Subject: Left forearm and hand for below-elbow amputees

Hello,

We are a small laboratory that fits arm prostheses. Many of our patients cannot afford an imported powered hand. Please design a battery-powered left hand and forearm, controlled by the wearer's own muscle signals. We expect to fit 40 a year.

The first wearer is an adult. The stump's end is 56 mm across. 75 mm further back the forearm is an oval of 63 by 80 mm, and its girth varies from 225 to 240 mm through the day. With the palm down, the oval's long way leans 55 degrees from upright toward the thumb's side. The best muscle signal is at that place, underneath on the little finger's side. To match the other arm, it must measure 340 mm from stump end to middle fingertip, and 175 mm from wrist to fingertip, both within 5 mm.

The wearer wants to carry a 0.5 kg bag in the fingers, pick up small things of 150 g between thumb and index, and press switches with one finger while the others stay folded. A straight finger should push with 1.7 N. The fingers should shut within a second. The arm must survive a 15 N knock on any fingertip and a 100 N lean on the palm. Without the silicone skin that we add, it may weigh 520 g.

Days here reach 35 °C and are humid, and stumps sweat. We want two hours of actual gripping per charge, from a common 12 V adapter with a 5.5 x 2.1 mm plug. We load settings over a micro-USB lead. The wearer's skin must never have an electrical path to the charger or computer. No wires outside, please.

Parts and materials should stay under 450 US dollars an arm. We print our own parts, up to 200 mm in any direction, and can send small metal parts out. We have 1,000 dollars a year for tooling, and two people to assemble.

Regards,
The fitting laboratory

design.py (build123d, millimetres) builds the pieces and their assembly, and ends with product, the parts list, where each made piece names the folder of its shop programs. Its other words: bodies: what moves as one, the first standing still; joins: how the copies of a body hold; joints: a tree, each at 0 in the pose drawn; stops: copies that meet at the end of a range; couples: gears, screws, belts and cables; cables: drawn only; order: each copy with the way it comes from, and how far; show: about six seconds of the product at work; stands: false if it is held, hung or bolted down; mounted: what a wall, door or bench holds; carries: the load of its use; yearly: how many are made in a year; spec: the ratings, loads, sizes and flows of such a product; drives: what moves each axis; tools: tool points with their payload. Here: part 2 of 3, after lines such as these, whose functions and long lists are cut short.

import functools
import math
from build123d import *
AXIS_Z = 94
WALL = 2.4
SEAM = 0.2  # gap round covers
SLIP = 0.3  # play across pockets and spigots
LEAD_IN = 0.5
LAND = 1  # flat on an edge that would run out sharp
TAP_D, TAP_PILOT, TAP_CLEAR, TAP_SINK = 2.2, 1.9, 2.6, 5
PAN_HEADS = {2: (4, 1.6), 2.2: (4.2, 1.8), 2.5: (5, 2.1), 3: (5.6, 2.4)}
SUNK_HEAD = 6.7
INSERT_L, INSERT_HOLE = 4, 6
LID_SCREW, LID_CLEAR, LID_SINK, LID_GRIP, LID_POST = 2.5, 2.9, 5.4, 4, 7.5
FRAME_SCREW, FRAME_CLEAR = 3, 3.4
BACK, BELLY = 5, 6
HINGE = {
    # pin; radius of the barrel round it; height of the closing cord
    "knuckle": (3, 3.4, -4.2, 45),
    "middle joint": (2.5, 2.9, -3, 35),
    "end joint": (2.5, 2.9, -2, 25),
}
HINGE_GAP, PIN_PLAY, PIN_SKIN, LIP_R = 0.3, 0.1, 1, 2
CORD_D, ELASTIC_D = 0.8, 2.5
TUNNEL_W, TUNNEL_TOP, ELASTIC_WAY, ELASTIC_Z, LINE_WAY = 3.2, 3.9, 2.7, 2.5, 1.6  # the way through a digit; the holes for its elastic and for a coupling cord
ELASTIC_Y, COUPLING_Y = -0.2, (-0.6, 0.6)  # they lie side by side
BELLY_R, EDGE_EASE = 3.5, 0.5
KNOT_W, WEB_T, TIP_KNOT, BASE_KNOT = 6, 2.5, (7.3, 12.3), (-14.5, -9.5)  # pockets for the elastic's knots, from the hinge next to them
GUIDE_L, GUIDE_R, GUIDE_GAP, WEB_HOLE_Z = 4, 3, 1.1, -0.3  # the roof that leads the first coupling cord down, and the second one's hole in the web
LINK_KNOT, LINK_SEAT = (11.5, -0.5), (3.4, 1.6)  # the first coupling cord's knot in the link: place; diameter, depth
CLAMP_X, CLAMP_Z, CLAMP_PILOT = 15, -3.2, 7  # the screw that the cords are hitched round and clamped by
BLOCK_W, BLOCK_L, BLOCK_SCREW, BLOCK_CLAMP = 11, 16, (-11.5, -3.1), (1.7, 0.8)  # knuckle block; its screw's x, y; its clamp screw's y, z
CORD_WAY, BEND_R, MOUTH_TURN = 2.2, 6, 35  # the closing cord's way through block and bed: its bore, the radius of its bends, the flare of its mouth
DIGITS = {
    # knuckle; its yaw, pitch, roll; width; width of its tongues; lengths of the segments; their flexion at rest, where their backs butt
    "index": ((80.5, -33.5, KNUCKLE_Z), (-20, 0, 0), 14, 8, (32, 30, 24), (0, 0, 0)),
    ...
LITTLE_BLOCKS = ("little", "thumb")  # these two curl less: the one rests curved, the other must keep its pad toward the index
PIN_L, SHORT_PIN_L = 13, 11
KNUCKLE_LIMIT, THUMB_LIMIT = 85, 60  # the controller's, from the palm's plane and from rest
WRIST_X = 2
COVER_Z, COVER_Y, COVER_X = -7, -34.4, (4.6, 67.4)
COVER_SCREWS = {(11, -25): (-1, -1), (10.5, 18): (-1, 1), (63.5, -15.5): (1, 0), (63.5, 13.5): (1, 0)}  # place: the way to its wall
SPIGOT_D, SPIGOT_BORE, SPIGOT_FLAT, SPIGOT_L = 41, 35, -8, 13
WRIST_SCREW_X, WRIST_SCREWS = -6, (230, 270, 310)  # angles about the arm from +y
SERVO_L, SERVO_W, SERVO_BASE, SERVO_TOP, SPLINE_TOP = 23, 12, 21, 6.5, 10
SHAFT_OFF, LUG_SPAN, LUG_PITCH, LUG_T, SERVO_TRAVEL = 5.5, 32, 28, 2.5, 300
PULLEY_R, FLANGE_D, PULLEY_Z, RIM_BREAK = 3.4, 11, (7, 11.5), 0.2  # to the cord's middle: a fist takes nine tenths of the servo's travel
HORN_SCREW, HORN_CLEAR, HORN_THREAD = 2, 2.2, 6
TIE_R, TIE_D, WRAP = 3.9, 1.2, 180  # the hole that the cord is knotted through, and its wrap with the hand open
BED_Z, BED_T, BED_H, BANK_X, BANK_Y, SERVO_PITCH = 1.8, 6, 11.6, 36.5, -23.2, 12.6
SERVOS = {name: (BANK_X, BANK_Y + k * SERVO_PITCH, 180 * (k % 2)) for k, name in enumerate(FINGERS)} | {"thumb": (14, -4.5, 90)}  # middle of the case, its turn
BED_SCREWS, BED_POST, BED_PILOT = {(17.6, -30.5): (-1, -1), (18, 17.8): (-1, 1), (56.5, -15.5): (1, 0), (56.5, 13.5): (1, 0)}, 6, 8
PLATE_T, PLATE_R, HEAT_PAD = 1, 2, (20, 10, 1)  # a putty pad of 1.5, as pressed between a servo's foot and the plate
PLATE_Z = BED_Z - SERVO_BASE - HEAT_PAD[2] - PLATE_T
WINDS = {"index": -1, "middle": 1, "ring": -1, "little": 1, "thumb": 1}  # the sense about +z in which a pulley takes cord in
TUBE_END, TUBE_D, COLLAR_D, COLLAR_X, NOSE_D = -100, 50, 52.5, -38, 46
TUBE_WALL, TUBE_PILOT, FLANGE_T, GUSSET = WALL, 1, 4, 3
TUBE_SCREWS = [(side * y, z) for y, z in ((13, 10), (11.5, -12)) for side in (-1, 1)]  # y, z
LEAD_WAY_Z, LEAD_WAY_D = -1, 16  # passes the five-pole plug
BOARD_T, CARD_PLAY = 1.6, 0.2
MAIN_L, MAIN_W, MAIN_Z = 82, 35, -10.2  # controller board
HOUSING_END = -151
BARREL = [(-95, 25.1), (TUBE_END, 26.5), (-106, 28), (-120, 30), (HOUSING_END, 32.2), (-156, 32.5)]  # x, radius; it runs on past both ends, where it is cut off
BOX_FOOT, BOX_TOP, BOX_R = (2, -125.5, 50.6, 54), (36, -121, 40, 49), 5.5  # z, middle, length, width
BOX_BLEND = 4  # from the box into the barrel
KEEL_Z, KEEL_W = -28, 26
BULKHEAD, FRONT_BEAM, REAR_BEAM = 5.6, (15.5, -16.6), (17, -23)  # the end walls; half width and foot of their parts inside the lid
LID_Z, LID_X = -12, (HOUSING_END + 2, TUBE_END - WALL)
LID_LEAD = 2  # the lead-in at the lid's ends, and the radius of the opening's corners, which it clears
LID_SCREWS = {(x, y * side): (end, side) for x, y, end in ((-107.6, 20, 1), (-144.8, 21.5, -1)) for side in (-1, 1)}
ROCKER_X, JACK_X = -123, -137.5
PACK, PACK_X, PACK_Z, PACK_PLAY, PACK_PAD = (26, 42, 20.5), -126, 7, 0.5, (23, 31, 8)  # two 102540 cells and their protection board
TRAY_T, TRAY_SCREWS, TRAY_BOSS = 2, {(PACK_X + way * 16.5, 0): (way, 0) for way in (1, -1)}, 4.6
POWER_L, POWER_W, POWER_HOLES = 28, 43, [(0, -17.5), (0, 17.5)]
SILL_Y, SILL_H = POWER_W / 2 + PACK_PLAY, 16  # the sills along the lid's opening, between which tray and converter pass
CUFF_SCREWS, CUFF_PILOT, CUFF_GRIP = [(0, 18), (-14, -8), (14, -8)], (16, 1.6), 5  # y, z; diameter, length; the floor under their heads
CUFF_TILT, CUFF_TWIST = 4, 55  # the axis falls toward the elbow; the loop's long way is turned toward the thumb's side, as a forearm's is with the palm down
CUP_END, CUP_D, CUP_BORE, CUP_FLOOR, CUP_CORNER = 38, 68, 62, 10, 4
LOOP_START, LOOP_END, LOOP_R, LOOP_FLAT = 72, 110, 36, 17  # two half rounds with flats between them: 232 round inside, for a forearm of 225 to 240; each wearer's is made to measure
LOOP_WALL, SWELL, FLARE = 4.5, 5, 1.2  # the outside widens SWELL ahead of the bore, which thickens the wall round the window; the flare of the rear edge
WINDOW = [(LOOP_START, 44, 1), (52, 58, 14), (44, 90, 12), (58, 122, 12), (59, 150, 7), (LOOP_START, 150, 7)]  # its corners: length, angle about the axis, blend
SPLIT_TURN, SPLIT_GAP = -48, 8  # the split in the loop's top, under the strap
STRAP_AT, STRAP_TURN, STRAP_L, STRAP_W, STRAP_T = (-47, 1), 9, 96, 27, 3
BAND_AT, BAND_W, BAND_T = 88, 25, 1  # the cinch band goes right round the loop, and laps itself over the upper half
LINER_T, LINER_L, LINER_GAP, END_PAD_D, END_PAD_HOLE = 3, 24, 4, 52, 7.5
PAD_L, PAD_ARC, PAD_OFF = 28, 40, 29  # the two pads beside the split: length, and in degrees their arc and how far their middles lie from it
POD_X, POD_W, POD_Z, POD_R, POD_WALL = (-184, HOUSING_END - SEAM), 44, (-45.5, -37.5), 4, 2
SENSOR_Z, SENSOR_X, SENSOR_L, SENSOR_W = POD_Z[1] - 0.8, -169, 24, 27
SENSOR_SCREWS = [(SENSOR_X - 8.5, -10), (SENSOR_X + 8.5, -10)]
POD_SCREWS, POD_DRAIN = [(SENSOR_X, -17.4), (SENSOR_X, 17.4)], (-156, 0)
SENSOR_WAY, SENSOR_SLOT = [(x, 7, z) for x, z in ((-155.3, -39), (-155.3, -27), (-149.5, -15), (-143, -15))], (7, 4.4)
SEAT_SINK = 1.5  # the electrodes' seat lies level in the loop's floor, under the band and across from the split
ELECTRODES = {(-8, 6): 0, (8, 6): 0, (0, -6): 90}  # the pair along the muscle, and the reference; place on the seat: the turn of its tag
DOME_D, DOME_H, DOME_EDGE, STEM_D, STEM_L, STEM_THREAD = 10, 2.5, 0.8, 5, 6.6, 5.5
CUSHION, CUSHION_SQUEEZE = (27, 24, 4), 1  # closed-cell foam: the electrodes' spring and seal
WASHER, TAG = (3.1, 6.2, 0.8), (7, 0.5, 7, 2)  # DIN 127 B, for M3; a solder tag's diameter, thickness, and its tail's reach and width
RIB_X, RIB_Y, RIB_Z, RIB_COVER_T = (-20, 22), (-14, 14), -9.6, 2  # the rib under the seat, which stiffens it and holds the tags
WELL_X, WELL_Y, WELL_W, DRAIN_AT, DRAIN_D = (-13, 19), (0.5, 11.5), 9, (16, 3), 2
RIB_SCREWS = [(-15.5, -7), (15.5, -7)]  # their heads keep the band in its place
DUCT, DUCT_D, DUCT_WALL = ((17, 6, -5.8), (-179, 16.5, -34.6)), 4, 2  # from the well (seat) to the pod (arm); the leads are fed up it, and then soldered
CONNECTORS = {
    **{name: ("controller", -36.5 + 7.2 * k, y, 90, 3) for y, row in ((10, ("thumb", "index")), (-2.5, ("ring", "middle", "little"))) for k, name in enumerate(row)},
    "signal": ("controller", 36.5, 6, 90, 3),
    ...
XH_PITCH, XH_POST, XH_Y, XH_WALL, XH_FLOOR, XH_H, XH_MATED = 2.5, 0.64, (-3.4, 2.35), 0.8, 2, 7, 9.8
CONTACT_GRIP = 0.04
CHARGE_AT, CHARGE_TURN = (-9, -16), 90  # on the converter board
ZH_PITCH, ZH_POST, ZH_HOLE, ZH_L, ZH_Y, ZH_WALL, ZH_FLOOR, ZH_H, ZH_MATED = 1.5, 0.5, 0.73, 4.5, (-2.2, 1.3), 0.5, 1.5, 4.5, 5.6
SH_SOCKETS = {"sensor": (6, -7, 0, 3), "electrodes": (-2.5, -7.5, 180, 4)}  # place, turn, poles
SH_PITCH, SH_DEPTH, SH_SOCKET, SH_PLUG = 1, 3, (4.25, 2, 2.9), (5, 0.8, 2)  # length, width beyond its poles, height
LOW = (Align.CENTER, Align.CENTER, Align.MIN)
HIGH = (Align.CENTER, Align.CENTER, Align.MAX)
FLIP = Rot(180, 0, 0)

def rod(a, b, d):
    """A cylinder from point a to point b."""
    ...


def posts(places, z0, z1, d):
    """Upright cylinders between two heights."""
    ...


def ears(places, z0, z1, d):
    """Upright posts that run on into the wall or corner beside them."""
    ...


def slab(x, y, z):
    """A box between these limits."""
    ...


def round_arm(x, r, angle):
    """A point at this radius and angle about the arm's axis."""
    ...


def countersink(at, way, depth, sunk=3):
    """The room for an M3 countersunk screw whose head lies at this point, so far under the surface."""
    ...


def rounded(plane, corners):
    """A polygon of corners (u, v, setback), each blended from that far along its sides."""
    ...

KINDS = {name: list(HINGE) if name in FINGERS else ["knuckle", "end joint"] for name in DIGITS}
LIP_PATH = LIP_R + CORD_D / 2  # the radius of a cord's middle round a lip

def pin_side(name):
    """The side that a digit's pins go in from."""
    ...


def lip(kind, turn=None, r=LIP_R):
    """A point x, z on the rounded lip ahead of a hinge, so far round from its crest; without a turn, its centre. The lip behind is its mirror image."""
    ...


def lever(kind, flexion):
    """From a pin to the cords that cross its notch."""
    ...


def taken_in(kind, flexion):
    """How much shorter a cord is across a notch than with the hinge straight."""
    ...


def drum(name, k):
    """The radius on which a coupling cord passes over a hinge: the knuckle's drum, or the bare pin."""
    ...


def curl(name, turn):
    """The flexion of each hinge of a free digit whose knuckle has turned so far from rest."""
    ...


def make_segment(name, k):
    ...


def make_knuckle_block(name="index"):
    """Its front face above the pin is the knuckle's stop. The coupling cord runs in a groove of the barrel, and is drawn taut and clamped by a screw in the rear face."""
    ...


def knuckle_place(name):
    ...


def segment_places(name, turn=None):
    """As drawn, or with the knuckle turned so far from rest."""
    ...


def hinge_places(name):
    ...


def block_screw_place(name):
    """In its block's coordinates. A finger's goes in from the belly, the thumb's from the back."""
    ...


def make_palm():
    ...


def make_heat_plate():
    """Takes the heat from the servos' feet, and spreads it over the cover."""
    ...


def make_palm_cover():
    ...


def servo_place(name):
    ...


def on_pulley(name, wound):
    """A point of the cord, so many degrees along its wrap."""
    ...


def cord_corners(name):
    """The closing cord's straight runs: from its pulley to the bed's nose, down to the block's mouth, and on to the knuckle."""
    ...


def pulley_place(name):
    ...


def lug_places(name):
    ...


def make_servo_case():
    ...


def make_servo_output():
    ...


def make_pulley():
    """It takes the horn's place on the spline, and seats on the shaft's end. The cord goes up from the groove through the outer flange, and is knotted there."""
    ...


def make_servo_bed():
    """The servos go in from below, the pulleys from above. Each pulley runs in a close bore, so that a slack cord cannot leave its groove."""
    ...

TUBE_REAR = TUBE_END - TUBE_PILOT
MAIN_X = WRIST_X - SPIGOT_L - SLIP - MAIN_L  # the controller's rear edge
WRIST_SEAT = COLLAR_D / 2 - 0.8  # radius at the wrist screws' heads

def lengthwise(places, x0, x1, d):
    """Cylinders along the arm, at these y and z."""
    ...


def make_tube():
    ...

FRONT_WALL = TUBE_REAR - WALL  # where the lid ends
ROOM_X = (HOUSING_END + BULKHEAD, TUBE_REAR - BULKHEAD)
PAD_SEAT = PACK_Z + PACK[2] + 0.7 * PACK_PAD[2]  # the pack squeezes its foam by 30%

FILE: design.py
@functools.cache
def housing_body(wall=0.0):
    """A barrel that swells toward the elbow, with the battery's box on top and a flat keel below; with wall, the room inside."""
    front, rear = (FRONT_WALL, LID_X[0] - SEAM) if wall else (TUBE_END, HOUSING_END)
    with BuildPart() as body:
        with BuildSketch(Plane.XY):
            with BuildLine():
                curve = Spline(*[(x, r - wall) for x, r in BARREL])
                Polyline(curve @ 1, (BARREL[-1][0], 0), (BARREL[0][0], 0), curve @ 0)
            make_face()
        revolve(axis=Axis.X)
        with BuildPart() as box:
            for (z, x, length, width), drop, r in ((BOX_FOOT, 0, BOX_R + 3), (BOX_TOP, wall, BOX_R)):
                with BuildSketch(Plane((x, 0, z - drop))):
                    RectangleRounded(length - 2 * wall, width - 2 * wall, r - wall)
            loft()
            fillet(box.edges().group_by(Axis.Z)[-1], BOX_R - 1 - wall)
        if not wall:
            fillet(body.edges(Select.NEW), BOX_BLEND)
        with BuildSketch(Plane.YZ.offset(LID_X[0] - 1)):
            Polygon((-KEEL_W / 2 + wall / 2, KEEL_Z + wall), (KEEL_W / 2 - wall / 2, KEEL_Z + wall), (KEEL_W / 2 + 8 - wall, KEEL_Z + 14), (-KEEL_W / 2 - 8 + wall, KEEL_Z + 14), align=None)
        extrude(amount=LID_X[1] - LID_X[0] - 2 - wall)
        add(slab((rear, front), (-40, 40), (-40, 40)), mode=Mode.INTERSECT)
        add(slab((rear, front), (-40, 40), (-40, KEEL_Z + wall)), mode=Mode.SUBTRACT)
    return body.part


def sensor_way():
    """From the sensor's pod into the housing."""
    with BuildPart() as way:
        with BuildLine() as path:
            FilletPolyline(*SENSOR_WAY, radius=SENSOR_SLOT[1])
        with BuildSketch(Plane(SENSOR_WAY[0])):
            SlotOverall(*SENSOR_SLOT, rotation=90)
        sweep(path=path.line)
    return way.part


def lid_zone(gap):
    return slab((LID_X[0] - gap, FRONT_WALL - SEAM + gap), (-40, 40), (-40, LID_Z))


def lid_opening():
    """Its upper corners are rounded, as a lean on the palm pulls at them."""
    with BuildPart() as opening:
        add(lid_zone(SEAM))
        fillet(opening.edges().filter_by(Axis.Y).group_by(Axis.Z)[-1], LID_LEAD)
    return opening.part


def make_housing():
    ribs = [slab((PACK_X + dx - 1, PACK_X + dx + 1), sorted((side * (PACK[1] / 2 + PACK_PLAY), side * 40)), (PACK_Z, 40)) for dx in (-8, 8) for side in (-1, 1)]
    # The sills tie the two end walls together, and take the pull of a lean on the palm off the side walls' free edges.
    sills = [slab((HOUSING_END, TUBE_END), sorted((side * SILL_Y, side * 40)), (-40, LID_Z + SILL_H)) for side in (-1, 1)]
    pad_seat = slab((HOUSING_END, TUBE_END), (-40, 40), (PAD_SEAT, 40))
    bosses = ears(LID_SCREWS, -40, 0, LID_POST) + ears(TRAY_SCREWS, PACK_Z, 40, BED_POST)
    beams = [slab(x, (-half, half), (foot, LID_Z)) for x, (half, foot) in (((HOUSING_END, ROOM_X[0]), REAR_BEAM), ((ROOM_X[1], TUBE_END), FRONT_BEAM))]
    with BuildPart() as housing:
        add(housing_body())
        add([(housing_body(WALL) & slab(ROOM_X, (-40, 40), (-40, 40))).cut(*ribs, *sills, pad_seat, *bosses), lid_opening()], mode=Mode.SUBTRACT)
        add(beams)
        add(posts(LID_SCREWS, LID_Z, LID_Z + INSERT_HOLE, LID_SCREW + 1) + posts(TRAY_SCREWS, PACK_Z, PACK_Z + 7, TAP_PILOT), mode=Mode.SUBTRACT)
        # Front: the tube's seat, its inserts and the leads' opening. Rear: the cuff's pilot and inserts, and the sensor's lead.
        add(lengthwise([(0, 0)], TUBE_END, TUBE_REAR, TUBE_D + SLIP) + lengthwise([(0, LEAD_WAY_Z)], TUBE_END, ROOM_X[1], LEAD_WAY_D), mode=Mode.SUBTRACT)
        add(lengthwise(TUBE_SCREWS, TUBE_END, ROOM_X[1], FRAME_SCREW + 1), mode=Mode.SUBTRACT)
        add(lengthwise([(0, 0)], HOUSING_END, ROOM_X[0], CUFF_PILOT[0] + SLIP) + lengthwise(CUFF_SCREWS, HOUSING_END, HOUSING_END + INSERT_HOLE, FRAME_SCREW + 1), mode=Mode.SUBTRACT)
        add(sensor_way(), mode=Mode.SUBTRACT)
    return housing.part


def make_housing_lid():
    with BuildPart() as lid:
        add(housing_body() & lid_zone(0))
        chamfer(lid.faces().sort_by(Axis.Z)[-1].edges().filter_by(GeomType.LINE, reverse=True), EDGE_EASE)
        # Both ends have a lead-in, to go between the housing's walls and clear the opening's rounded corners.
        with BuildSketch(Plane.XZ):
            for x, way in ((LID_X[0], 1), (FRONT_WALL - SEAM, -1)):
                Polygon((x, LID_Z), (x + way * LID_LEAD, LID_Z), (x, LID_Z - LID_LEAD), align=None)
        extrude(amount=40, both=True, mode=Mode.SUBTRACT)
        add(housing_body(WALL).cut(*ears(LID_SCREWS, -40, 0, LID_SINK + 2.6)), mode=Mode.SUBTRACT)
        add(posts(LID_SCREWS, LID_Z, -40, LID_CLEAR) + ears(LID_SCREWS, -40, LID_Z - LID_GRIP, LID_SINK), mode=Mode.SUBTRACT)
        # Panel openings: a 19 x 13 rocker switch, and an M8 socket for a 5.5 x 2.1 plug
        with Locations((ROCKER_X, 0, KEEL_Z)):
            Box(12.9, 19.2, 10, mode=Mode.SUBTRACT)
        add(posts([(JACK_X, 0)], KEEL_Z, KEEL_Z + 5, 8.2), mode=Mode.SUBTRACT)
    return lid.part


POWER_Z = PACK_Z - TRAY_T - TRAY_BOSS  # the converter board's bare side; its parts hang toward the lid


def make_battery_tray():
    holes = [(PACK_X + x, y) for x, y in POWER_HOLES]
    with BuildPart() as tray:
        with BuildSketch(Plane.XY.offset(PACK_Z - TRAY_T)):
            with Locations((PACK_X, 0)):
                RectangleRounded(POWER_L, POWER_W, 2)
            for (x, y), (way, _) in TRAY_SCREWS.items():
                with Locations((x - 3.5 * way, y)):
                    RectangleRounded(12, 8, 2)
        extrude(amount=TRAY_T)
        add(posts(holes, POWER_Z, PACK_Z - TRAY_T, 5.5))
        add(posts(holes, POWER_Z, PACK_Z - 0.8, TAP_PILOT) + posts(TRAY_SCREWS, PACK_Z, POWER_Z, TAP_CLEAR), mode=Mode.SUBTRACT)
    return tray.part


# ---------------------------------------------------------------- cuff

SOCKET = Pos(HOUSING_END, 0, 0) * Rot(0, -CUFF_TILT, 0) * Rot(CUFF_TWIST, 0, 0)  # x along the stump, z the loop's long way
CROWN = SOCKET * Pos(0, 0, LOOP_FLAT / 2) * Rot(SPLIT_TURN, 0, 0)  # on the axis of the loop's upper round, z through the split
LOOP_FLOOR = LOOP_WALL - LOOP_R - LOOP_FLAT / 2
SEAT = SOCKET * Pos(-BAND_AT, 0, LOOP_FLOOR - SEAT_SINK)
DOME_Z = CUSHION[2] - CUSHION_SQUEEZE  # an electrode's underside; it gives 1.5 more under the limb
TAG_Z = DOME_Z - STEM_L  # the well's ceiling, against which the cushion draws the tags
DUCT_ENDS = ((SEAT * Pos(DUCT[0])).position, Vector(DUCT[1]))
CUFF_SEAT = HOUSING_END - CUFF_GRIP
CUFF_OUTSIDE, CUFF_INSIDE = (dict(BARREL)[HOUSING_END], CUP_D / 2, LOOP_R, SWELL), (CUP_BORE / 2, CUP_BORE / 2, LOOP_R - LOOP_WALL, 0)  # radii at housing, cup and loop; how early it widens


def cuff_section(back, shape):
    """Two arcs and two sides: round at the cup, and growing smoothly into the loop's shape."""
    front, cup, loop, ahead = shape
    t = min(max((back + ahead - CUP_END) / (LOOP_START - CUP_END), 0), 1)
    grown, taper = t * t * (3 - 2 * t), max(1 - back / (CUP_END - ahead), 0) ** 2
    r, side = cup + (loop - cup) * grown + (front - cup) * taper, 15 * (1 - grown)
    arcs = [Edge.make_three_point_arc(*(Vector(0, 0, way * grown * LOOP_FLAT / 2) + round_arm(-back, way * r, a) for a in (side, 90, 180 - side))) for way in (1, -1)]
    sides = [Edge.make_spline([a @ 1, b @ 0], tangents=[a % 1, b % 0]) if grown else Edge.make_tangent_arc(a @ 1, a % 1, b @ 0) for a, b in (arcs, arcs[::-1])]
    edges = [arcs[0], sides[0], arcs[1], sides[1]]
    return (SOCKET if back else Pos(HOUSING_END, 0, 0) * Rot(CUFF_TWIST, 0, 0)) * Wire(edges)


def cuff_run(start, end, count, shape):
    return Solid.make_loft([cuff_section(start + (end - start) * k / (count - 1), shape) for k in range(count)])


def cuff_room():
    """The cup's bore, which widens into the loop's, and flares at the loop's rear edge."""
    with BuildPart() as room:
        with Locations(SOCKET * Pos(-CUP_FLOOR, 0, 0) * Rot(0, -90, 0)):
            Cylinder(CUP_BORE / 2, CUP_END - CUP_FLOOR, align=LOW)
        fillet(room.edges().filter_by(GeomType.CIRCLE).sort_by(Axis.X)[-1], CUP_CORNER)
    flare = Solid.make_loft([cuff_section(LOOP_END - 2, CUFF_INSIDE), cuff_section(LOOP_END + 2, [r + 2 * FLARE for r in CUFF_INSIDE])])
    return [room.part, cuff_run(CUP_END, LOOP_START, 8, CUFF_INSIDE), cuff_run(LOOP_START, LOOP_END - 2, 2, CUFF_INSIDE), flare]


def cuff_window():
    """A fan from the axis, so that its edges stand square to the wall."""
    middle = (WINDOW[0][1] + WINDOW[-1][1]) / 2
    outlines = []
    for reach in (10, 50):
        corners = [(-back, reach * math.tan(math.radians(middle - angle)), blend) for back, angle, blend in WINDOW]
        outlines.append(SOCKET * Rot(middle - 90, 0, 0) * rounded(Plane.XY.offset(reach), corners))
    return Solid.make_loft(outlines)


def rib_outline():
    with BuildSketch() as outline:
        with Locations((sum(RIB_X) / 2, sum(RIB_Y) / 2)):
            RectangleRounded(RIB_X[1] - RIB_X[0], RIB_Y[1] - RIB_Y[0], POD_R)
    return outline.sketch


def duct_ridge():
    """The ridge that holds the duct, from the rib to the pod."""
    way, inward = DUCT_ENDS[1] - DUCT_ENDS[0], Vector(0, -DUCT_ENDS[0].Y, -DUCT_ENDS[0].Z)
    with BuildPart() as ridge:
        with BuildSketch(Plane(DUCT_ENDS[0], x_dir=way.cross(inward).cross(way), z_dir=way)):
            SlotCenterPoint((DUCT_D, 0), (0, 0), DUCT_D + 2 * DUCT_WALL)
        extrude(amount=way.length)
        add([slab((POD_X[0] - SEAM, 0), (-40, 40), (-60, POD_Z[1])), SEAT * slab((RIB_X[0], RIB_X[1] + SEAM), (-40, 40), (-60, RIB_Z))], mode=Mode.SUBTRACT)
    return ridge.part


def make_cuff():
    with BuildPart() as cuff:
        add([cuff_run(*run, CUFF_OUTSIDE) for run in ((0, CUP_END - SWELL, 5), (CUP_END - SWELL, LOOP_START - SWELL, 8), (LOOP_START - SWELL, LOOP_END, 2))])
        # The sensor's pod, the rib under the electrodes and the duct between them; then the bore
        with BuildSketch(Plane.XY.offset(POD_Z[1])):
            with Locations((sum(POD_X) / 2, 0)):
                RectangleRounded(POD_X[1] - POD_X[0], POD_W, POD_R)
        extrude(amount=15)
        extrude(SEAT * Pos(0, 0, RIB_Z) * rib_outline(), amount=3 * LOOP_WALL - RIB_Z)
        add(duct_ridge())
        for room in cuff_room():
            add(room, mode=Mode.SUBTRACT)
        # The side gap between cup and loop, and the split: they free the loop's near side as a tongue, which the band draws in
        add(cuff_window(), mode=Mode.SUBTRACT)
        add(CROWN * slab((-LOOP_END - 2, 4 - LOOP_START), (-SPLIT_GAP / 2, SPLIT_GAP / 2), (0, 50)), mode=Mode.SUBTRACT)
        # Pilot and screws to the housing; then the sensor board's bosses, the cover's inserts and the leads' ways
        add(rod((HOUSING_END, 0, 0), (HOUSING_END + CUFF_PILOT[1], 0, 0), CUFF_PILOT[0]))
        chamfer(cuff.faces().filter_by(Axis.X).sort_by(Axis.X)[-1].edges(), LEAD_IN)
        for y, z in CUFF_SCREWS:
            add(countersink((CUFF_SEAT + 0.1, y, z), (1, 0, 0), CUFF_GRIP, CUP_FLOOR), mode=Mode.SUBTRACT)
        add(posts(SENSOR_SCREWS, SENSOR_Z, POD_Z[1], 5))
        add(posts(SENSOR_SCREWS, SENSOR_Z, SENSOR_Z + 5.6, TAP_PILOT) + posts(POD_SCREWS, POD_Z[1], POD_Z[1] + INSERT_HOLE, LID_SCREW + 1), mode=Mode.SUBTRACT)
        mouth = DUCT_ENDS[1]
        add([sensor_way(), rod(*DUCT_ENDS, DUCT_D), *posts([(mouth.X, mouth.Y)], POD_Z[1], mouth.Z + DUCT_D / 2 + SLIP, DUCT_D + 2 * SLIP)], mode=Mode.SUBTRACT)
        # The cushion's seat, the well for the electrodes' tags, the bores that their stems slide in, and the cover's screws
        with BuildSketch(Plane(SEAT)):
            RectangleRounded(CUSHION[0] + 2 * SLIP, CUSHION[1] + 2 * SLIP, 3)
        extrude(amount=2 * LOOP_WALL, mode=Mode.SUBTRACT)
        with BuildSketch(Plane(SEAT * Pos(0, 0, RIB_Z))):
            with Locations((sum(WELL_X) / 2, sum(WELL_Y) / 2)):
                RectangleRounded(WELL_X[1] - WELL_X[0], WELL_Y[1] - WELL_Y[0], 3)
            x, y = list(ELECTRODES)[-1]
            SlotCenterPoint((x, y + WELL_W / 2), (x, y), WELL_W)
        extrude(amount=TAG_Z - RIB_Z, mode=Mode.SUBTRACT)
        add([SEAT * hole for hole in posts(ELECTRODES, TAG_Z, 0, STEM_D + SLIP) + posts(RIB_SCREWS, RIB_Z, RIB_Z + 5.6, TAP_PILOT)], mode=Mode.SUBTRACT)
    return cuff.part


def make_rib_cover():
    """What sweat gets past the cushion drains out here, short of the amplifier. The band runs over its rounded edges."""
    with BuildPart() as cover:
        extrude(rib_outline(), amount=-RIB_COVER_T)
        fillet(cover.edges().group_by(Axis.Z)[0], LAND)
        add(posts(RIB_SCREWS, 0, -RIB_COVER_T, TAP_CLEAR) + posts([DRAIN_AT], 0, -RIB_COVER_T, DRAIN_D), mode=Mode.SUBTRACT)
    return cover.part


def make_cushion():
    """Its holes are tight on the electrodes' stems."""
    with BuildPart() as cushion:
        with BuildSketch():
            RectangleRounded(*CUSHION[:2], 3)
            with Locations(*ELECTRODES):
                Circle(STEM_D / 2 - 0.2, mode=Mode.SUBTRACT)
        extrude(amount=CUSHION[2])
    return cushion.part


def make_sensor_cover():
    """Its weep hole lets out what condenses in the pod."""
    with BuildPart() as cover:
        with BuildSketch(Plane.XY.offset(POD_Z[0])):
            with Locations((sum(POD_X) / 2, 0)):
                RectangleRounded(POD_X[1] - POD_X[0], POD_W, POD_R)
        extrude(amount=POD_Z[1] - POD_Z[0])
        chamfer(cover.edges().group_by(Axis.Z)[0], 1)
        with BuildSketch(Plane.XY.offset(POD_Z[0] + POD_WALL)):
            with Locations((sum(POD_X) / 2, 0)):
                RectangleRounded(POD_X[1] - POD_X[0] - 2 * POD_WALL, POD_W - 2 * POD_WALL, POD_R - POD_WALL)
            with Locations(*POD_SCREWS):
                Rectangle(LID_SINK + 3, 2 * (POD_SCREWS[1][1] - SENSOR_W / 2 - 0.2), mode=Mode.SUBTRACT)
        extrude(amount=POD_Z[1] - POD_Z[0], mode=Mode.SUBTRACT)
        add(posts([POD_DRAIN], *POD_Z, DRAIN_D) + posts(POD_SCREWS, *POD_Z, LID_CLEAR) + posts(POD_SCREWS, POD_Z[1] - LID_GRIP, POD_Z[0], LID_SINK), mode=Mode.SUBTRACT)
    return cover.part


def make_electrode():
    """A dry dome; its stem is tapped M3 for the screw that holds its lead's tag."""
    with BuildPart() as electrode:
        with BuildSketch(Plane.XZ):
            with BuildLine():
                dome = TangentArc((0, DOME_H), (DOME_D / 2, DOME_EDGE), tangent=(1, 0))
                Polyline(dome @ 1, (DOME_D / 2, 0), (STEM_D / 2, 0), (STEM_D / 2, 0.3 - STEM_L), (STEM_D / 2 - 0.3, -STEM_L), (0, -STEM_L), dome @ 0)
            make_face()
        revolve()
        add(posts([(0, 0)], -STEM_L, STEM_THREAD - STEM_L, FRAME_SCREW), mode=Mode.SUBTRACT)
    return electrode.part


def make_strap():
    with BuildPart() as strap:
        with BuildSketch() as outline:
            Rectangle(STRAP_L, STRAP_W)
            fillet(outline.vertices().group_by(Axis.X)[0], STRAP_W / 2 - 3)
            fillet(outline.vertices().group_by(Axis.X)[-1].sort_by(Axis.Y)[0], STRAP_W - 7)
            fillet(outline.vertices().group_by(Axis.Y)[-1].sort_by(Axis.X)[-1], 6)
        extrude(amount=STRAP_T)
    return strap.part


def make_band():
    """Wound round the loop and its rib, drawn tight, and laid over itself on the upper round."""
    half, foot, low = RIB_Y[1], LOOP_FLOOR - SEAT_SINK + RIB_Z - RIB_COVER_T, -LOOP_FLAT / 2
    leaves = math.degrees(math.atan2(foot - low, half) + math.acos(LOOP_R / math.hypot(half, foot - low)))
    _, y, z = round_arm(0, LOOP_R, leaves)
    with BuildPart() as band:
        with BuildSketch(Plane.YZ):
            with BuildSketch(mode=Mode.PRIVATE) as inside:
                SlotCenterToCenter(LOOP_FLAT, 2 * LOOP_R, rotation=90)
                Polygon((-y, low + z), (-half, foot), (half, foot), (y, low + z), align=None)
            offset(inside.sketch, BAND_T, mode=Mode.ADD)
            with BuildSketch():
                SlotCenterToCenter(LOOP_FLAT, 2 * (LOOP_R + 2 * BAND_T), rotation=90)
                Rectangle(100, 50, align=(Align.CENTER, Align.MIN), mode=Mode.INTERSECT)
            add(inside.sketch, mode=Mode.SUBTRACT)
        extrude(amount=BAND_W / 2, both=True)
    return band.part


LINER_R, PAD_R = CUP_BORE / 2 - 0.05, LOOP_R - LOOP_WALL - 0.05


def make_liner():
    """Foam rolled into the cup; its ends meet at the bottom."""
    with BuildPart() as liner:
        with BuildSketch(Plane.YZ):
            Circle(LINER_R)
            Circle(LINER_R - LINER_T, mode=Mode.SUBTRACT)
            half = CUP_BORE * math.tan(math.radians(LINER_GAP / 2))
            Polygon((0, 0), (-half, -CUP_BORE), (half, -CUP_BORE), align=None, mode=Mode.SUBTRACT)
        extrude(amount=LINER_L / 2, both=True)
    return liner.part


def make_end_pad():
    """Its holes leave the cuff's screws free."""
    with BuildPart() as pad:
        Cylinder(END_PAD_D / 2, LINER_T, align=LOW)
        with Locations(*[(-y, z) for y, z in CUFF_SCREWS]):
            Hole(END_PAD_HOLE / 2)
    return pad.part


def make_loop_pad():
    """Foam rolled to the loop's upper round."""
    with BuildPart() as pad:
        with BuildSketch(Plane.YZ):
            Circle(PAD_R)
            Circle(PAD_R - LINER_T, mode=Mode.SUBTRACT)
            half = CUP_BORE * math.tan(math.radians(PAD_ARC / 2))
            Polygon((0, 0), (half, CUP_BORE), (-half, CUP_BORE), align=None, mode=Mode.INTERSECT)
        extrude(amount=PAD_L / 2, both=True)
    return pad.part


# ---------------------------------------------------------------- boards, bare


def post_holes(board):
    """Where the sockets' posts pass through a board."""
    rows = [(Pos(x, y) * Rot(0, 0, turn), poles) for on, x, y, turn, poles in CONNECTORS.values() if on == board]
    return [(place * pin).position for place, poles in rows for pin in GridLocations(XH_PITCH, 0, poles, 1).local_locations]


def make_controller_board():
    with BuildPart() as board:
        with BuildSketch():
            RectangleRounded(MAIN_L, MAIN_W, 1)
            with Locations(*post_holes("controller")):
                Circle(0.5, mode=Mode.SUBTRACT)
        extrude(amount=BOARD_T)
    return board.part

def make_converter_board():
    with BuildPart() as board:
        with BuildSketch():
            RectangleRounded(POWER_L, POWER_W, 1)
            with Locations(*POWER_HOLES):
                Circle(1.25, mode=Mode.SUBTRACT)
            with Locations(*post_holes("converter")):
                Circle(0.5, mode=Mode.SUBTRACT)
            with Locations(Pos(*CHARGE_AT) * Rot(0, 0, CHARGE_TURN)), GridLocations(ZH_PITCH, 0, 2, 1):
                Circle(ZH_HOLE / 2, mode=Mode.SUBTRACT)
        extrude(amount=BOARD_T)
    return board.part


SENSOR_HOLES = [(x - SENSOR_X, -y) for x, y in SENSOR_SCREWS]


def make_sensor_board():
    with BuildPart() as board:
        with BuildSketch():
            RectangleRounded(SENSOR_L, SENSOR_W, 1)
            with Locations(*SENSOR_HOLES):
                Circle(1.25, mode=Mode.SUBTRACT)
        extrude(amount=BOARD_T)
    return board.part


# ---------------------------------------------------------------- bought parts


def make_pan_screw(d, length):
    head_d, head_h = PAN_HEADS[d]
    with BuildPart() as screw:
        Cylinder(head_d / 2, head_h, align=LOW)
        fillet(screw.edges().sort_by(Axis.Z)[-1], head_h / 2)
        Cylinder(d / 2, length, align=HIGH)
        chamfer(screw.edges().sort_by(Axis.Z)[0], 0.8 if d == TAP_D else 0.3)
        with Locations((0, 0, head_h)), PolarLocations(0, 2, angular_range=180):
            Box(head_d * 0.55, d * 0.2, head_h * 0.6, align=HIGH, mode=Mode.SUBTRACT)
    return screw.part


def make_sunk_screw(length):
    with BuildPart() as screw:
        Cone(FRAME_SCREW / 2, SUNK_HEAD / 2, (SUNK_HEAD - FRAME_SCREW) / 2, align=HIGH)
        Cylinder(FRAME_SCREW / 2, length, align=HIGH)
        with BuildSketch():
            RegularPolygon(1, 6, major_radius=False)
        extrude(amount=-1.3, mode=Mode.SUBTRACT)
    return screw.part


def make_spring_washer():
    """As pressed flat."""
    with BuildPart() as washer:
        Cylinder(WASHER[1] / 2, WASHER[2], align=LOW)
        Hole(WASHER[0] / 2)
        Box(WASHER[1], 0.3, WASHER[2], align=(Align.MIN, Align.CENTER, Align.MIN), mode=Mode.SUBTRACT)
    return washer.part


def make_insert(d):
    with BuildPart() as insert:
        Cylinder((d + 1) / 2, INSERT_L, align=HIGH)
        Hole(d / 2)
    return insert.part


def make_tag():
    d, thickness, reach, width = TAG
    with BuildPart() as tag:
        Cylinder(d / 2, thickness, align=LOW)
        Box(reach, width, thickness, align=(Align.MIN, Align.CENTER, Align.MIN))
        Hole(FRAME_SCREW / 2 + 0.1)
    return tag.part


def make_pin(d, length):
    with BuildPart() as pin:
        Cylinder(d / 2, length, align=LOW)
        chamfer(pin.edges().filter_by(GeomType.CIRCLE), 0.2)
    return pin.part


def make_socket(poles):
    """JST XH top-entry header; the two slots in one wall key the plug."""
    half = (poles - 1) * XH_PITCH / 2
    with BuildPart() as socket:
        add(slab((-half - 2.45, half + 2.45), XH_Y, (0, XH_H)))
        add(slab((-half - 1.65, half + 1.65), (XH_Y[0] + XH_WALL, XH_Y[1] - XH_WALL), (XH_FLOOR, XH_H)), mode=Mode.SUBTRACT)
        add([slab((x - 0.6, x + 0.6), (0, XH_Y[1]), (XH_FLOOR + 1, XH_H)) for x in (-half, half)], mode=Mode.SUBTRACT)
        with Locations((0, 0, -3.4)), GridLocations(XH_PITCH, 0, poles, 1):
            Box(XH_POST, XH_POST, 9.4, align=LOW)
    return socket.part


def make_plug(poles):
    half = (poles - 1) * XH_PITCH / 2
    with BuildPart() as plug:
        add(slab((-half - 1.65, half + 1.65), (XH_Y[0] + XH_WALL, XH_Y[1] - XH_WALL), (XH_FLOOR, XH_MATED)))
        add(slab((-half - 2.4, half + 2.4), (XH_Y[0] + XH_WALL, XH_Y[1] - XH_WALL), (XH_MATED - 1, XH_MATED)))
        add([slab((x - 0.4, x + 0.4), (0, XH_Y[1] - 0.2), (XH_FLOOR + 1.5, XH_MATED)) for x in (-half, half)])
        with GridLocations(XH_PITCH, 0, poles, 1):
            Box(XH_POST - CONTACT_GRIP, XH_POST - CONTACT_GRIP, XH_H, align=LOW, mode=Mode.SUBTRACT)
    return plug.part


def zh_plug_body(grip=0):
    """With the rib that keys it."""
    half, (rear, front) = (ZH_L + grip) / 2 - ZH_WALL, ZH_Y
    return [slab((-half, half), (rear + ZH_WALL - grip / 2, front - ZH_WALL + grip / 2), (ZH_FLOOR, ZH_MATED)), slab((-0.4, 0.4), (0, front), (ZH_FLOOR + 1, ZH_MATED))]


def make_charge_socket():
    """JST ZH top-entry header."""
    with BuildPart() as socket:
        add(slab((-ZH_L / 2, ZH_L / 2), ZH_Y, (0, ZH_H)))
        add(zh_plug_body(), mode=Mode.SUBTRACT)
        with Locations((0, 0, -2.7)), GridLocations(ZH_PITCH, 0, 2, 1):
            Cylinder(ZH_POST / 2, 6.5, align=LOW)
    return socket.part


def make_charge_plug():
    """It is a friction fit in its socket's walls."""
    with BuildPart() as plug:
        add(zh_plug_body(CONTACT_GRIP))
        with GridLocations(ZH_PITCH, 0, 2, 1):
            Cylinder(ZH_POST / 2, ZH_H, align=LOW, mode=Mode.SUBTRACT)
    return plug.part


SH_SEATED = Pos(SH_SOCKET[0] / 2 - SH_DEPTH + SH_PLUG[0] / 2, 0, SH_SOCKET[2] / 2)  # the plug's middle in its socket


def make_sh_socket(name):
    row = SH_SOCKETS[name][3] * SH_PITCH
    with BuildPart() as socket:
        Box(SH_SOCKET[0], row + SH_SOCKET[1], SH_SOCKET[2], align=LOW)
        with Locations(SH_SEATED):
            Box(SH_PLUG[0], row + SH_PLUG[1], SH_PLUG[2], mode=Mode.SUBTRACT)
    return socket.part


def make_sh_plug(name):
    row = SH_SOCKETS[name][3] * SH_PITCH
    with BuildPart() as plug:
        Box(SH_PLUG[0], row + SH_PLUG[1] + CONTACT_GRIP, SH_PLUG[2] + CONTACT_GRIP)
    return plug.part


def make_battery():
    with BuildPart() as pack:
        Box(*PACK, align=LOW)
        fillet(pack.edges().filter_by(Axis.Y), 2)
    return pack.part


def make_battery_pad():
    with BuildPart() as pad:
        Box(*PACK_PAD, align=LOW)
    return pad.part


def make_heat_pad():
    with BuildPart() as pad:
        Box(*HEAT_PAD, align=LOW)
    return pad.part


def make_rocker():
    with BuildPart() as rocker:
        Box(21, 15, 2, align=LOW)
        Box(19, 12.7, 11, align=HIGH)
        with Locations((0, 0, -11)), GridLocations(7, 0, 2, 1):
            Box(0.8, 4.8, 6, align=HIGH)
        with BuildSketch(Plane.XZ):
            Polygon((-8, 2), (8, 2), (8, 5), (0, 3.2), (-8, 3), align=None)
        extrude(amount=5, both=True)
    return rocker.part


def make_jack():
    with BuildPart() as jack:
        add(posts([(0, 0)], 0, 2, 10) + posts([(0, 0)], -8, 0, 8) + posts([(0, 0)], -13, -8, 6.5))
        add(posts([(0, 0)], 2, -7, 5.7), mode=Mode.SUBTRACT)
        add(posts([(0, 0)], -7, 0, 2))
    return jack.part


def make_jack_nut():
    with BuildPart() as nut:
        with BuildSketch():
            RegularPolygon(6.5, 6, major_radius=False)
            Circle(4, mode=Mode.SUBTRACT)
        extrude(amount=4)
    return nut.part


# ---------------------------------------------------------------- assembly

ARM = Pos(0, 0, AXIS_Z)
SEGMENT_NAMES = {name: [f"{name.title()} {part}" for part in (("base", "tip") if name == "thumb" else ("base", "link", "tip"))] for name in DIGITS}

BOARDS = {"controller": Pos(MAIN_X + MAIN_L / 2, 0, MAIN_Z) * Rot(0, 0, 180), "converter": Pos(PACK_X, 0, POWER_Z) * FLIP, "sensor": Pos(SENSOR_X, 0, SENSOR_Z) * FLIP}
SH_PLACES = {name: BOARDS["sensor"] * Pos(x, y, BOARD_T) * Rot(0, 0, turn) for name, (x, y, turn, _) in SH_SOCKETS.items()}
CHARGE_PLACE = BOARDS["converter"] * Pos(*CHARGE_AT, BOARD_T) * Rot(0, 0, CHARGE_TURN)
TAGS = [SEAT * Pos(x, y, TAG_Z) * Rot(0, 0, turn) * FLIP for (x, y), turn in ELECTRODES.items()]
WIDE = [name for name in DIGITS if name != "little"]  # these share one length of pins
PLAIN_BLOCKS = [name for name in DIGITS if name not in LITTLE_BLOCKS]
POLES = {2: "Two-pole", 3: "Three-pole", 5: "Five-pole"}


def connector_place(name):
    board, x, y, turn, _ = CONNECTORS[name]
    return BOARDS[board] * Pos(x, y, BOARD_T) * Rot(0, 0, turn)


def connectors(poles):
    return [name for name in CONNECTORS if CONNECTORS[name][4] == poles]


def connector_places(poles):
    return [ARM * connector_place(name) for name in connectors(poles)]


def facing(at, way):
    """The place of a screw or insert whose head looks this way."""
    return ARM * Location(Plane(at, z_dir=way))


def from_below(places, z):
    return [ARM * Pos(x, y, z) * FLIP for x, y in places]


def segment_at(name, k):
    return ARM * segment_places(name)[k] * make_segment(name, k)


def pin_places(names, hinges):
    return [ARM * p * Rot(-90 * pin_side(name), 0, 0) * Pos(0, 0, PIN_SKIN - DIGITS[name][2] / 2) for name in names for p in hinge_places(name)[hinges]]


def make_little_knuckle_block():
    return make_knuckle_block("little")


if __name__ == "__main__":
    knuckle_block, little_block = make_knuckle_block(), make_little_knuckle_block()
    tag = make_tag()
    knuckle_pin, short_knuckle_pin, long_pin, short_pin = (make_pin(HINGE[kind][0], length) for kind in ("knuckle", "end joint") for length in (PIN_L, SHORT_PIN_L))
    case, output, pulley, heat_pad = make_servo_case(), make_servo_output(), make_pulley(), make_heat_pad()
    tapping = {length: make_pan_screw(TAP_D, length) for length in (6.5, 8, 13)}
    horn_screw, lid_screw, frame_screw, sunk_screw = make_pan_screw(HORN_SCREW, 6), make_pan_screw(LID_SCREW, 8), make_pan_screw(FRAME_SCREW, 8), make_sunk_screw(10)
    lid_insert, frame_insert, electrode, washer, loop_pad = make_insert(LID_SCREW), make_insert(FRAME_SCREW), make_electrode(), make_spring_washer(), make_loop_pad()
    electrode_screw = make_pan_screw(FRAME_SCREW, 6)
    sockets, plugs = {poles: make_socket(poles) for poles in POLES}, {poles: make_plug(poles) for poles in POLES}
    shafts = [ARM * pulley_place(name) for name in DIGITS]
    assembly = Compound(children=[
        ARM * make_cuff(),  # Cuff-1
        ARM * make_housing(),  # Housing-1
        ARM * make_housing_lid(),  # Housing lid-1
        ARM * make_tube(),  # Forearm tube-1
        ARM * make_palm(),  # Palm shell-1
        ARM * make_palm_cover(),  # Palm cover-1
        ARM * Pos(0, 0, PLATE_Z) * make_heat_plate(),  # Heat plate-1
        *[ARM * Pos(x, y, PLATE_Z + PLATE_T) * Rot(0, 0, turn) * heat_pad for x, y, turn in SERVOS.values()],  # Heat pad
        ARM * make_servo_bed(),  # Servo bed-1
        *[ARM * knuckle_place(name) * knuckle_block for name in PLAIN_BLOCKS],  # Knuckle block
        *[ARM * knuckle_place(name) * little_block for name in LITTLE_BLOCKS],  # Little knuckle block
        segment_at("index", 0),  # Index base-1
        segment_at("index", 1),  # Index link-1
        segment_at("index", 2),  # Index tip-1
        segment_at("middle", 0),  # Middle base-1
        segment_at("middle", 1),  # Middle link-1
        segment_at("middle", 2),  # Middle tip-1
        segment_at("ring", 0),  # Ring base-1
        segment_at("ring", 1),  # Ring link-1
        segment_at("ring", 2),  # Ring tip-1
        segment_at("little", 0),  # Little base-1
        segment_at("little", 1),  # Little link-1
        segment_at("little", 2),  # Little tip-1
        segment_at("thumb", 0),  # Thumb base-1
        segment_at("thumb", 1),  # Thumb tip-1
        *[place * knuckle_pin for place in pin_places(WIDE, slice(1))],  # Knuckle pin
        *[place * short_knuckle_pin for place in pin_places(["little"], slice(1))],  # Short knuckle pin
        *[place * long_pin for place in pin_places(WIDE, slice(1, 3))],  # Hinge pin
        *[place * short_pin for place in pin_places(["little"], slice(1, 3))],  # Short hinge pin
        *[ARM * knuckle_place(name) * block_screw_place(name) * tapping[8] for name in DIGITS],  # Block screw
        *[ARM * servo_place(name) * case for name in DIGITS],  # Servo case
        *[place * output for place in shafts],  # Servo output
        *[place * pulley for place in shafts],  # Pulley
        *[place * Pos(0, 0, PULLEY_Z[1]) * horn_screw for place in shafts],  # Horn screw
        *[ARM * segment_places(name)[-1] * Pos(CLAMP_X, 0, CLAMP_Z) * FLIP * tapping[6.5] for name in DIGITS],  # Cord clamp screw
        *[ARM * knuckle_place(name) * Pos(-BLOCK_L, *BLOCK_CLAMP) * Rot(0, -90, 0) * tapping[6.5] for name in DIGITS],  # Cord clamp screw
        *[ARM * place * tapping[8] for name in DIGITS for place in lug_places(name)],  # Servo screw
        *[place * tapping[13] for place in from_below(BED_SCREWS, BED_Z)],  # Bed screw
        *[place * lid_insert for place in from_below(COVER_SCREWS, COVER_Z) + from_below(LID_SCREWS, LID_Z) + from_below(POD_SCREWS, POD_Z[1])],  # Cover insert
        *[place * lid_screw for place in from_below(COVER_SCREWS, COVER_Z - LID_GRIP) + from_below(LID_SCREWS, LID_Z - LID_GRIP) + from_below(POD_SCREWS, POD_Z[1] - LID_GRIP)],  # Cover screw
        *[facing(round_arm(WRIST_SCREW_X, SPIGOT_D / 2 - 0.2, a), round_arm(0, 1, a)) * frame_insert for a in WRIST_SCREWS],  # Frame insert
        *[facing((TUBE_REAR, y, z), (1, 0, 0)) * frame_insert for y, z in TUBE_SCREWS],  # Frame insert
        *[facing((HOUSING_END, y, z), (-1, 0, 0)) * frame_insert for y, z in CUFF_SCREWS],  # Frame insert
        *[facing(round_arm(WRIST_SCREW_X, WRIST_SEAT - 0.1, a), round_arm(0, 1, a)) * sunk_screw for a in WRIST_SCREWS],  # Wrist screw
        *[facing((TUBE_REAR + FLANGE_T, y, z), (1, 0, 0)) * frame_screw for y, z in TUBE_SCREWS],  # Tube screw
        *[facing((CUFF_SEAT + 0.2, y, z), (-1, 0, 0)) * sunk_screw for y, z in CUFF_SCREWS],  # Cuff screw
        ARM * BOARDS["controller"] * make_controller_board(),  # Controller board-1
        ARM * Pos(PACK_X, 0, PACK_Z) * make_battery(),  # Battery-1
        ARM * Pos(PACK_X, 0, PAD_SEAT - PACK_PAD[2]) * make_battery_pad(),  # Battery pad-1
        ARM * make_battery_tray(),  # Battery tray-1
        *[place * tapping[6.5] for place in from_below(TRAY_SCREWS, PACK_Z - TRAY_T)],  # Tray screw
        ARM * BOARDS["converter"] * make_converter_board(),  # Converter board-1
        *[place * tapping[6.5] for place in from_below([(PACK_X + x, y) for x, y in POWER_HOLES], POWER_Z - BOARD_T)],  # Board screw
        ARM * Pos(ROCKER_X, 0, KEEL_Z) * FLIP * Rot(0, 0, 90) * make_rocker(),  # Power switch-1
        ARM * Pos(JACK_X, 0, KEEL_Z) * FLIP * make_jack(),  # Charging socket-1
        ARM * Pos(JACK_X, 0, KEEL_Z + WALL) * make_jack_nut(),  # Socket nut-1
        ARM * SEAT * make_cushion(),  # Electrode cushion-1
        *[ARM * SEAT * Pos(x, y, DOME_Z) * electrode for x, y in ELECTRODES],  # Electrode
        ARM * BOARDS["sensor"] * make_sensor_board(),  # Sensor board-1
        *[place * tapping[6.5] for place in from_below(SENSOR_SCREWS, SENSOR_Z - BOARD_T)],  # Board screw
        ARM * SH_PLACES["sensor"] * make_sh_socket("sensor"),  # Sensor socket-1
        ARM * SH_PLACES["sensor"] * SH_SEATED * make_sh_plug("sensor"),  # Sensor plug-1
        ARM * SH_PLACES["electrodes"] * make_sh_socket("electrodes"),  # Electrode socket-1
        ARM * SH_PLACES["electrodes"] * SH_SEATED * make_sh_plug("electrodes"),  # Electrode plug-1
        *[place * sockets[2] for place in connector_places(2)],  # Two-pole socket
        *[place * sockets[3] for place in connector_places(3)],  # Three-pole socket
        *[place * sockets[5] for place in connector_places(5)],  # Five-pole socket
        *[place * plugs[2] for place in connector_places(2)],  # Two-pole plug
        *[place * plugs[3] for place in connector_places(3)],  # Three-pole plug
        *[place * plugs[5] for place in connector_places(5)],  # Five-pole plug
        ARM * CHARGE_PLACE * make_charge_socket(),  # Charge lead socket-1
        ARM * CHARGE_PLACE * make_charge_plug(),  # Charge lead plug-1
        *[ARM * place * tag for place in TAGS],  # Solder tag
        *[ARM * place * Pos(0, 0, TAG[1]) * washer for place in TAGS],  # Spring washer
        *[ARM * place * Pos(0, 0, TAG[1] + WASHER[2]) * electrode_screw for place in TAGS],  # Electrode screw
        ARM * SEAT * Pos(0, 0, RIB_Z) * make_rib_cover(),  # Rib cover-1
        *[ARM * SEAT * Pos(x, y, RIB_Z - RIB_COVER_T) * FLIP * tapping[6.5] for x, y in RIB_SCREWS],  # Rib cover screw
        ARM * make_sensor_cover(),  # Sensor cover-1
        ARM * SOCKET * Pos(LINER_L / 2 - CUP_END, 0, 0) * make_liner(),  # Liner-1
        ARM * SOCKET * Rot(-CUFF_TWIST, 0, 0) * Location(Plane((-CUP_FLOOR, 0, 0), x_dir=(0, -1, 0), z_dir=(-1, 0, 0))) * make_end_pad(),  # End pad-1
        *[ARM * CROWN * Pos(-BAND_AT, 0, 0) * Rot(side * PAD_OFF, 0, 0) * loop_pad for side in (-1, 1)],  # Loop pad
        ARM * SOCKET * Pos(-BAND_AT, 0, 0) * make_band(),  # Cinch band-1
        ARM * CROWN * Pos(*STRAP_AT, LOOP_R + 2 * BAND_T) * Rot(0, 0, STRAP_TURN) * make_strap(),  # Strap-1
    ])


# ---------------------------------------------------------------- product


def point(place, x=0, y=0, z=0):
    """A point of a placed frame, in the product's coordinates."""
    return [round(v, 3) for v in (ARM * place * Pos(x, y, z)).position]


def heading(place, x, y, z):
    return [round(v, 5) for v in (place * Pos(x, y, z)).position - place.position]


def copies(piece, first, last=None):
    return [f"{piece}-{k}" for k in range(first, (last or first) + 1)]


SERVO_RATED, SERVO_PEAK = 147, 178  # N mm: at its rated 0.33 A; and at the 0.4 A that each servo's current limit is set to, which spares the converter
SERVO_SPEED = 330  # degrees a second, under load
ELASTIC_PULL, CORD_FRICTION, PIN_FRICTION = 9.5, 0.2, 0.2  # N; braided polyethylene on the print; steel in the print


def closed(name):
    """How far a knuckle turns from rest to its limit."""
    return THUMB_LIMIT if name == "thumb" else KNUCKLE_LIMIT - DIGITS[name][1][1]


def drawn_in(name, turn):
    """The closing cord that a free digit gives up."""
    return sum(taken_in(kind, flexion) for kind, flexion in zip(KINDS[name], curl(name, turn)))


def knuckle_torque(name, servo_torque, turn):
    """N m that a digit has left for its work, reckoned at the knuckle: after the cord's bends and lips, the pins' friction and the elastic."""
    runs = [b - a for a, b in zip(cord_corners(name), cord_corners(name)[1:])]
    keeps = lambda degrees: math.exp(-CORD_FRICTION * math.radians(degrees))
    pull, torque, rate = servo_torque / PULLEY_R * keeps(sum(a.get_angle(b) for a, b in zip(runs, runs[1:]))), 0, 1
    for k, (kind, flexion) in enumerate(zip(KINDS[name], curl(name, turn))):
        drag, pull = PIN_FRICTION * HINGE[kind][0] / 2, pull * keeps(flexion / 2)
        rate *= drum(name, k - 1) / lever(kind, flexion) if k else 1
        torque += rate * (pull * (lever(kind, flexion) - drag) - (ELASTIC_PULL * (ELASTIC_Z + drag) if k else 0))
        pull *= keeps(flexion / 2)
    return round(torque / 1000, 3)


BEND = 3.2  # a wire's bend radius, in diameters


def via(at, way, body="frame"):
    """A point of a cable, and its direction there."""
    return [body, point(Pos(at)), [round(c, 4) for c in way.normalized()]]


def wire(d, colour, corners):
    """A wire along straight runs between these corners, bent to a radius of over three diameters."""
    p = [Vector(v) for v in corners]
    through = [via(p[0], p[1] - p[0])]
    for k in range(1, len(p) - 1):
        before, after = p[k] - p[k - 1], p[k + 1] - p[k]
        room = min(before.length * (0.99 if k == 1 else 0.495), after.length * (0.99 if k == len(p) - 2 else 0.495))
        back = min(BEND * d * max(math.tan(math.radians(before.get_angle(after) / 2)), 0.3), room)
        through += [via(p[k] - before.normalized() * back, before), via(p[k] + after.normalized() * back, after)]
    return {"d": d, "finish": f"{colour} plastic", "through": [*through, via(p[-1], p[-1] - p[-2])]}


NUMBER = {name: k + 1 for k, name in enumerate(DIGITS)}
HINGES = {name: [f"{name} {kind}" for kind in KINDS[name]] for name in DIGITS}
LINKS = {name: [piece.lower() for piece in SEGMENT_NAMES[name]] for name in DIGITS}
BLOCKS = {name: f"{piece}-{k + 1}" for piece, names in (("Knuckle block", PLAIN_BLOCKS), ("Little knuckle block", LITTLE_BLOCKS)) for k, name in enumerate(names)}
PINS = {name: [f"Knuckle pin-{k + 1}", *copies("Hinge pin", 2 * k + 1, 2 * k + len(KINDS[name]) - 1)] for k, name in enumerate(WIDE)}
PINS["little"] = ["Short knuckle pin-1", *copies("Short hinge pin", 1, 2)]


def through_digit(name, points):
    """A cord's points (k, x, y, z) on a digit's segments, with k = -1 on its block."""
    places, owners = [*segment_places(name), knuckle_place(name)], [*LINKS[name], "frame"]
    p = [(places[k] * Pos(x, y, z)).position for k, x, y, z in points]
    ways = [(b - a).normalized() for a, b in zip(p, p[1:])]
    return [via(at, before + after, owners[k]) for (k, *_), at, before, after in zip(points, p, ways[:1] + ways, ways + ways[-1:])]


def under_hinge(name, k, y):
    """Over the two lips of a hinge."""
    x, z = lip(KINDS[name][k], 0, LIP_PATH + 0.05)
    return [(k - 1, (DIGITS[name][4][k - 1] if k else 0) - x, y, z), (k, x, y, z)]


def to_clamp(name, y):
    k = len(KINDS[name]) - 1
    return [(k, TIP_KNOT[0], y, HINGE["end joint"][2]), (k, CLAMP_X - 2.5, y, CLAMP_Z - CORD_D)]


def line(through):
    return {"d": CORD_D, "finish": "dark grey plastic", "through": through}


def closing_cord(name):
    """From the pulley, over the bed's nose and under every pin, to the screw in the tip."""
    p = [on_pulley(name, WRAP * k / 3) for k in (3, 2, 1, 0)]
    wound = [via(at, Vector(0, 0, WINDS[name]).cross(servo_place(name).position - at), "frame" if k else f"{name} pulley") for k, at in enumerate(p)]
    bends = wire(BEND_R / BEND, "grey", cord_corners(name))["through"][1:-1]
    run = [at for k in range(len(KINDS[name])) for at in under_hinge(name, k, -COUPLING_Y[k - 1] if k else 0)]
    return line(wound + bends + through_digit(name, run + to_clamp(name, -COUPLING_Y[len(KINDS[name]) - 2])))


def coupling_cords(name):
    """The first from the block's clamp over the drum and under the next pin; the second from the base's web over the middle pin and under the end pin."""
    (y1, y2), base, r1, r2 = COUPLING_Y, DIGITS[name][4][0], drum(name, 0) + 0.05, drum(name, 1) + 0.05
    guide = (0, base + BASE_KNOT[0] - GUIDE_L + GUIDE_R - 0.6, y1, HINGE[KINDS[name][1]][2] + GUIDE_GAP - CORD_D / 2 - 0.1)
    first = [(-1, -BLOCK_L - 0.5, y1, r1), (-1, -2, y1, r1), (-1, 0.6, y1, r1), (0, 2.5, y1, r1 - 0.7), guide, *under_hinge(name, 1, y1)]
    if name == "thumb":
        return [line(through_digit(name, first + to_clamp(name, y1)))]
    first += [(1, LINK_KNOT[0] - 1.5, y1, HINGE["middle joint"][2] + 0.2), (1, *LINK_KNOT, LINK_SEAT[1] - BELLY + 0.6), (1, *LINK_KNOT, LINK_SEAT[1] - BELLY - 0.5)]
    web = base + BASE_KNOT[1]
    second = [(0, web - 1, y2, WEB_HOLE_Z), (0, web + WEB_T, y2, WEB_HOLE_Z + 0.3), (0, base - 0.8, y2, r2), (1, 0.8, y2, r2), *under_hinge(name, 2, y2), *to_clamp(name, y2)]
    return [line(through_digit(name, first)), line(through_digit(name, second))]


def elastic(name):
    """From its knot in the base over the outer pins to its knot in the tip; it opens the knuckle through the coupling cord."""
    lengths, last = DIGITS[name][4], len(KINDS[name]) - 1
    over = [at for k in range(last) for at in ((k, lengths[k] - 2), (k + 1, 2))]
    run = [(0, lengths[0] + BASE_KNOT[1] - 1), *over, (last, TIP_KNOT[0] + 1)]
    return {"d": ELASTIC_D, "finish": "black rubber", "through": through_digit(name, [(k, x, ELASTIC_Y, ELASTIC_Z) for k, x in run])}


def terminals(place, pitch, count, straight):
    """A row of terminals along a frame's x; their wires run straight along its z to their first corner."""
    return [[(place * pin * Pos(0, 0, z)).position for z in (0, straight)] for pin in GridLocations(pitch, 0, count, 1).local_locations]


def plug_top(name, straight=4.6):
    return terminals(connector_place(name) * Pos(0, 0, XH_MATED), XH_PITCH, CONNECTORS[name][4], straight)


def loom(d, colours, start, route, end):
    """Cores laid up round a route, from one row of terminals to another."""
    p = [start[len(start) // 2][1], *map(Vector, route), end[len(end) // 2][1]]
    side, lay, rings = start[0][0] - start[-1][0] + (0, 0, 0.1), d / 2 / math.sin(math.pi / len(colours)), []
    for before, at, after in zip(p, p[1:], p[2:]):
        way = ((after - at).normalized() + (at - before).normalized()).normalized()
        side = (side - way * side.dot(way)).normalized()
        rings.append([at + side.rotate(Axis((0, 0, 0), way), 360 * k / len(colours)) * lay for k in range(len(colours))])
    return [wire(d, colour, [*start[k], *(ring[k] for ring in rings), *end[k][::-1]]) for k, colour in enumerate(colours)]


def servo_lead(name, level, *route):
    """Bus, 6 V and return, from the foot of a servo through the wrist, at this level, to its plug at the controller's front end."""
    outlet = servo_place(name) * Pos(SHAFT_OFF - SERVO_L / 2, 0, 4 - SERVO_BASE) * Rot(0, -90, 90)
    plug = plug_top(name, level - MAIN_Z - BOARD_T - XH_MATED)
    return loom(1, ("white", "red", "black"), terminals(outlet, 1, 3, 3.3), [*route, (WRIST_X - SPIGOT_L + 3, plug[1][1].Y, level)], plug)


def sh_outlet(name, straight):
    return terminals(SH_PLACES[name] * SH_SEATED * Pos(SH_PLUG[0] / 2, 0, 0) * Rot(0, 90, 90), SH_PITCH, SH_SOCKETS[name][3], straight)


def on_seat(*points):
    return [(SEAT * Pos(p)).position for p in points]


UP, DOWN = (0, 0, 1), (0, 0, -1)
ROCKER_TAB = KEEL_Z + 12.7
PACK_OUTLET = terminals(Location(Plane((PACK_X - PACK[0] / 2, -9.5, PACK_Z + 9), x_dir=(0, 1, 0), z_dir=(-1, 0, 0))), 1.4, 3, 4.6)
JACK_LUGS = terminals(Location(Plane((JACK_X, 2.9, KEEL_Z + 12), x_dir=(1, 0, 0), z_dir=(0, 1, 0))), 3, 2, 2)
TAG_TAILS = [[(place * Pos(TAG[2] + x, 0, TAG[1] + 0.3)).position for x in (-1, 0.5)] for place in TAGS]
TAG_WAYS = [on_seat((3.5, 1.5, -6.4), (12, 1.8, -7)), [], on_seat((4, 1.3, -7.6), (12.5, 1.3, -7.8))]
DUCT_SIDE = Vector(0, 0, 1).cross(DUCT_ENDS[1] - DUCT_ENDS[0]).normalized()

def electrode_lead(k, colour, side):
    """From a tag through the well and the duct to the sensor board."""
    plug, corner = sh_outlet("electrodes", 2.6)[k]
    duct = [end + DUCT_SIDE * side for end in (*DUCT_ENDS, Vector(*DUCT[1][:2], corner.Z))]
    return wire(0.6, colour, [*TAG_TAILS[k], *TAG_WAYS[k], *duct, corner, plug])
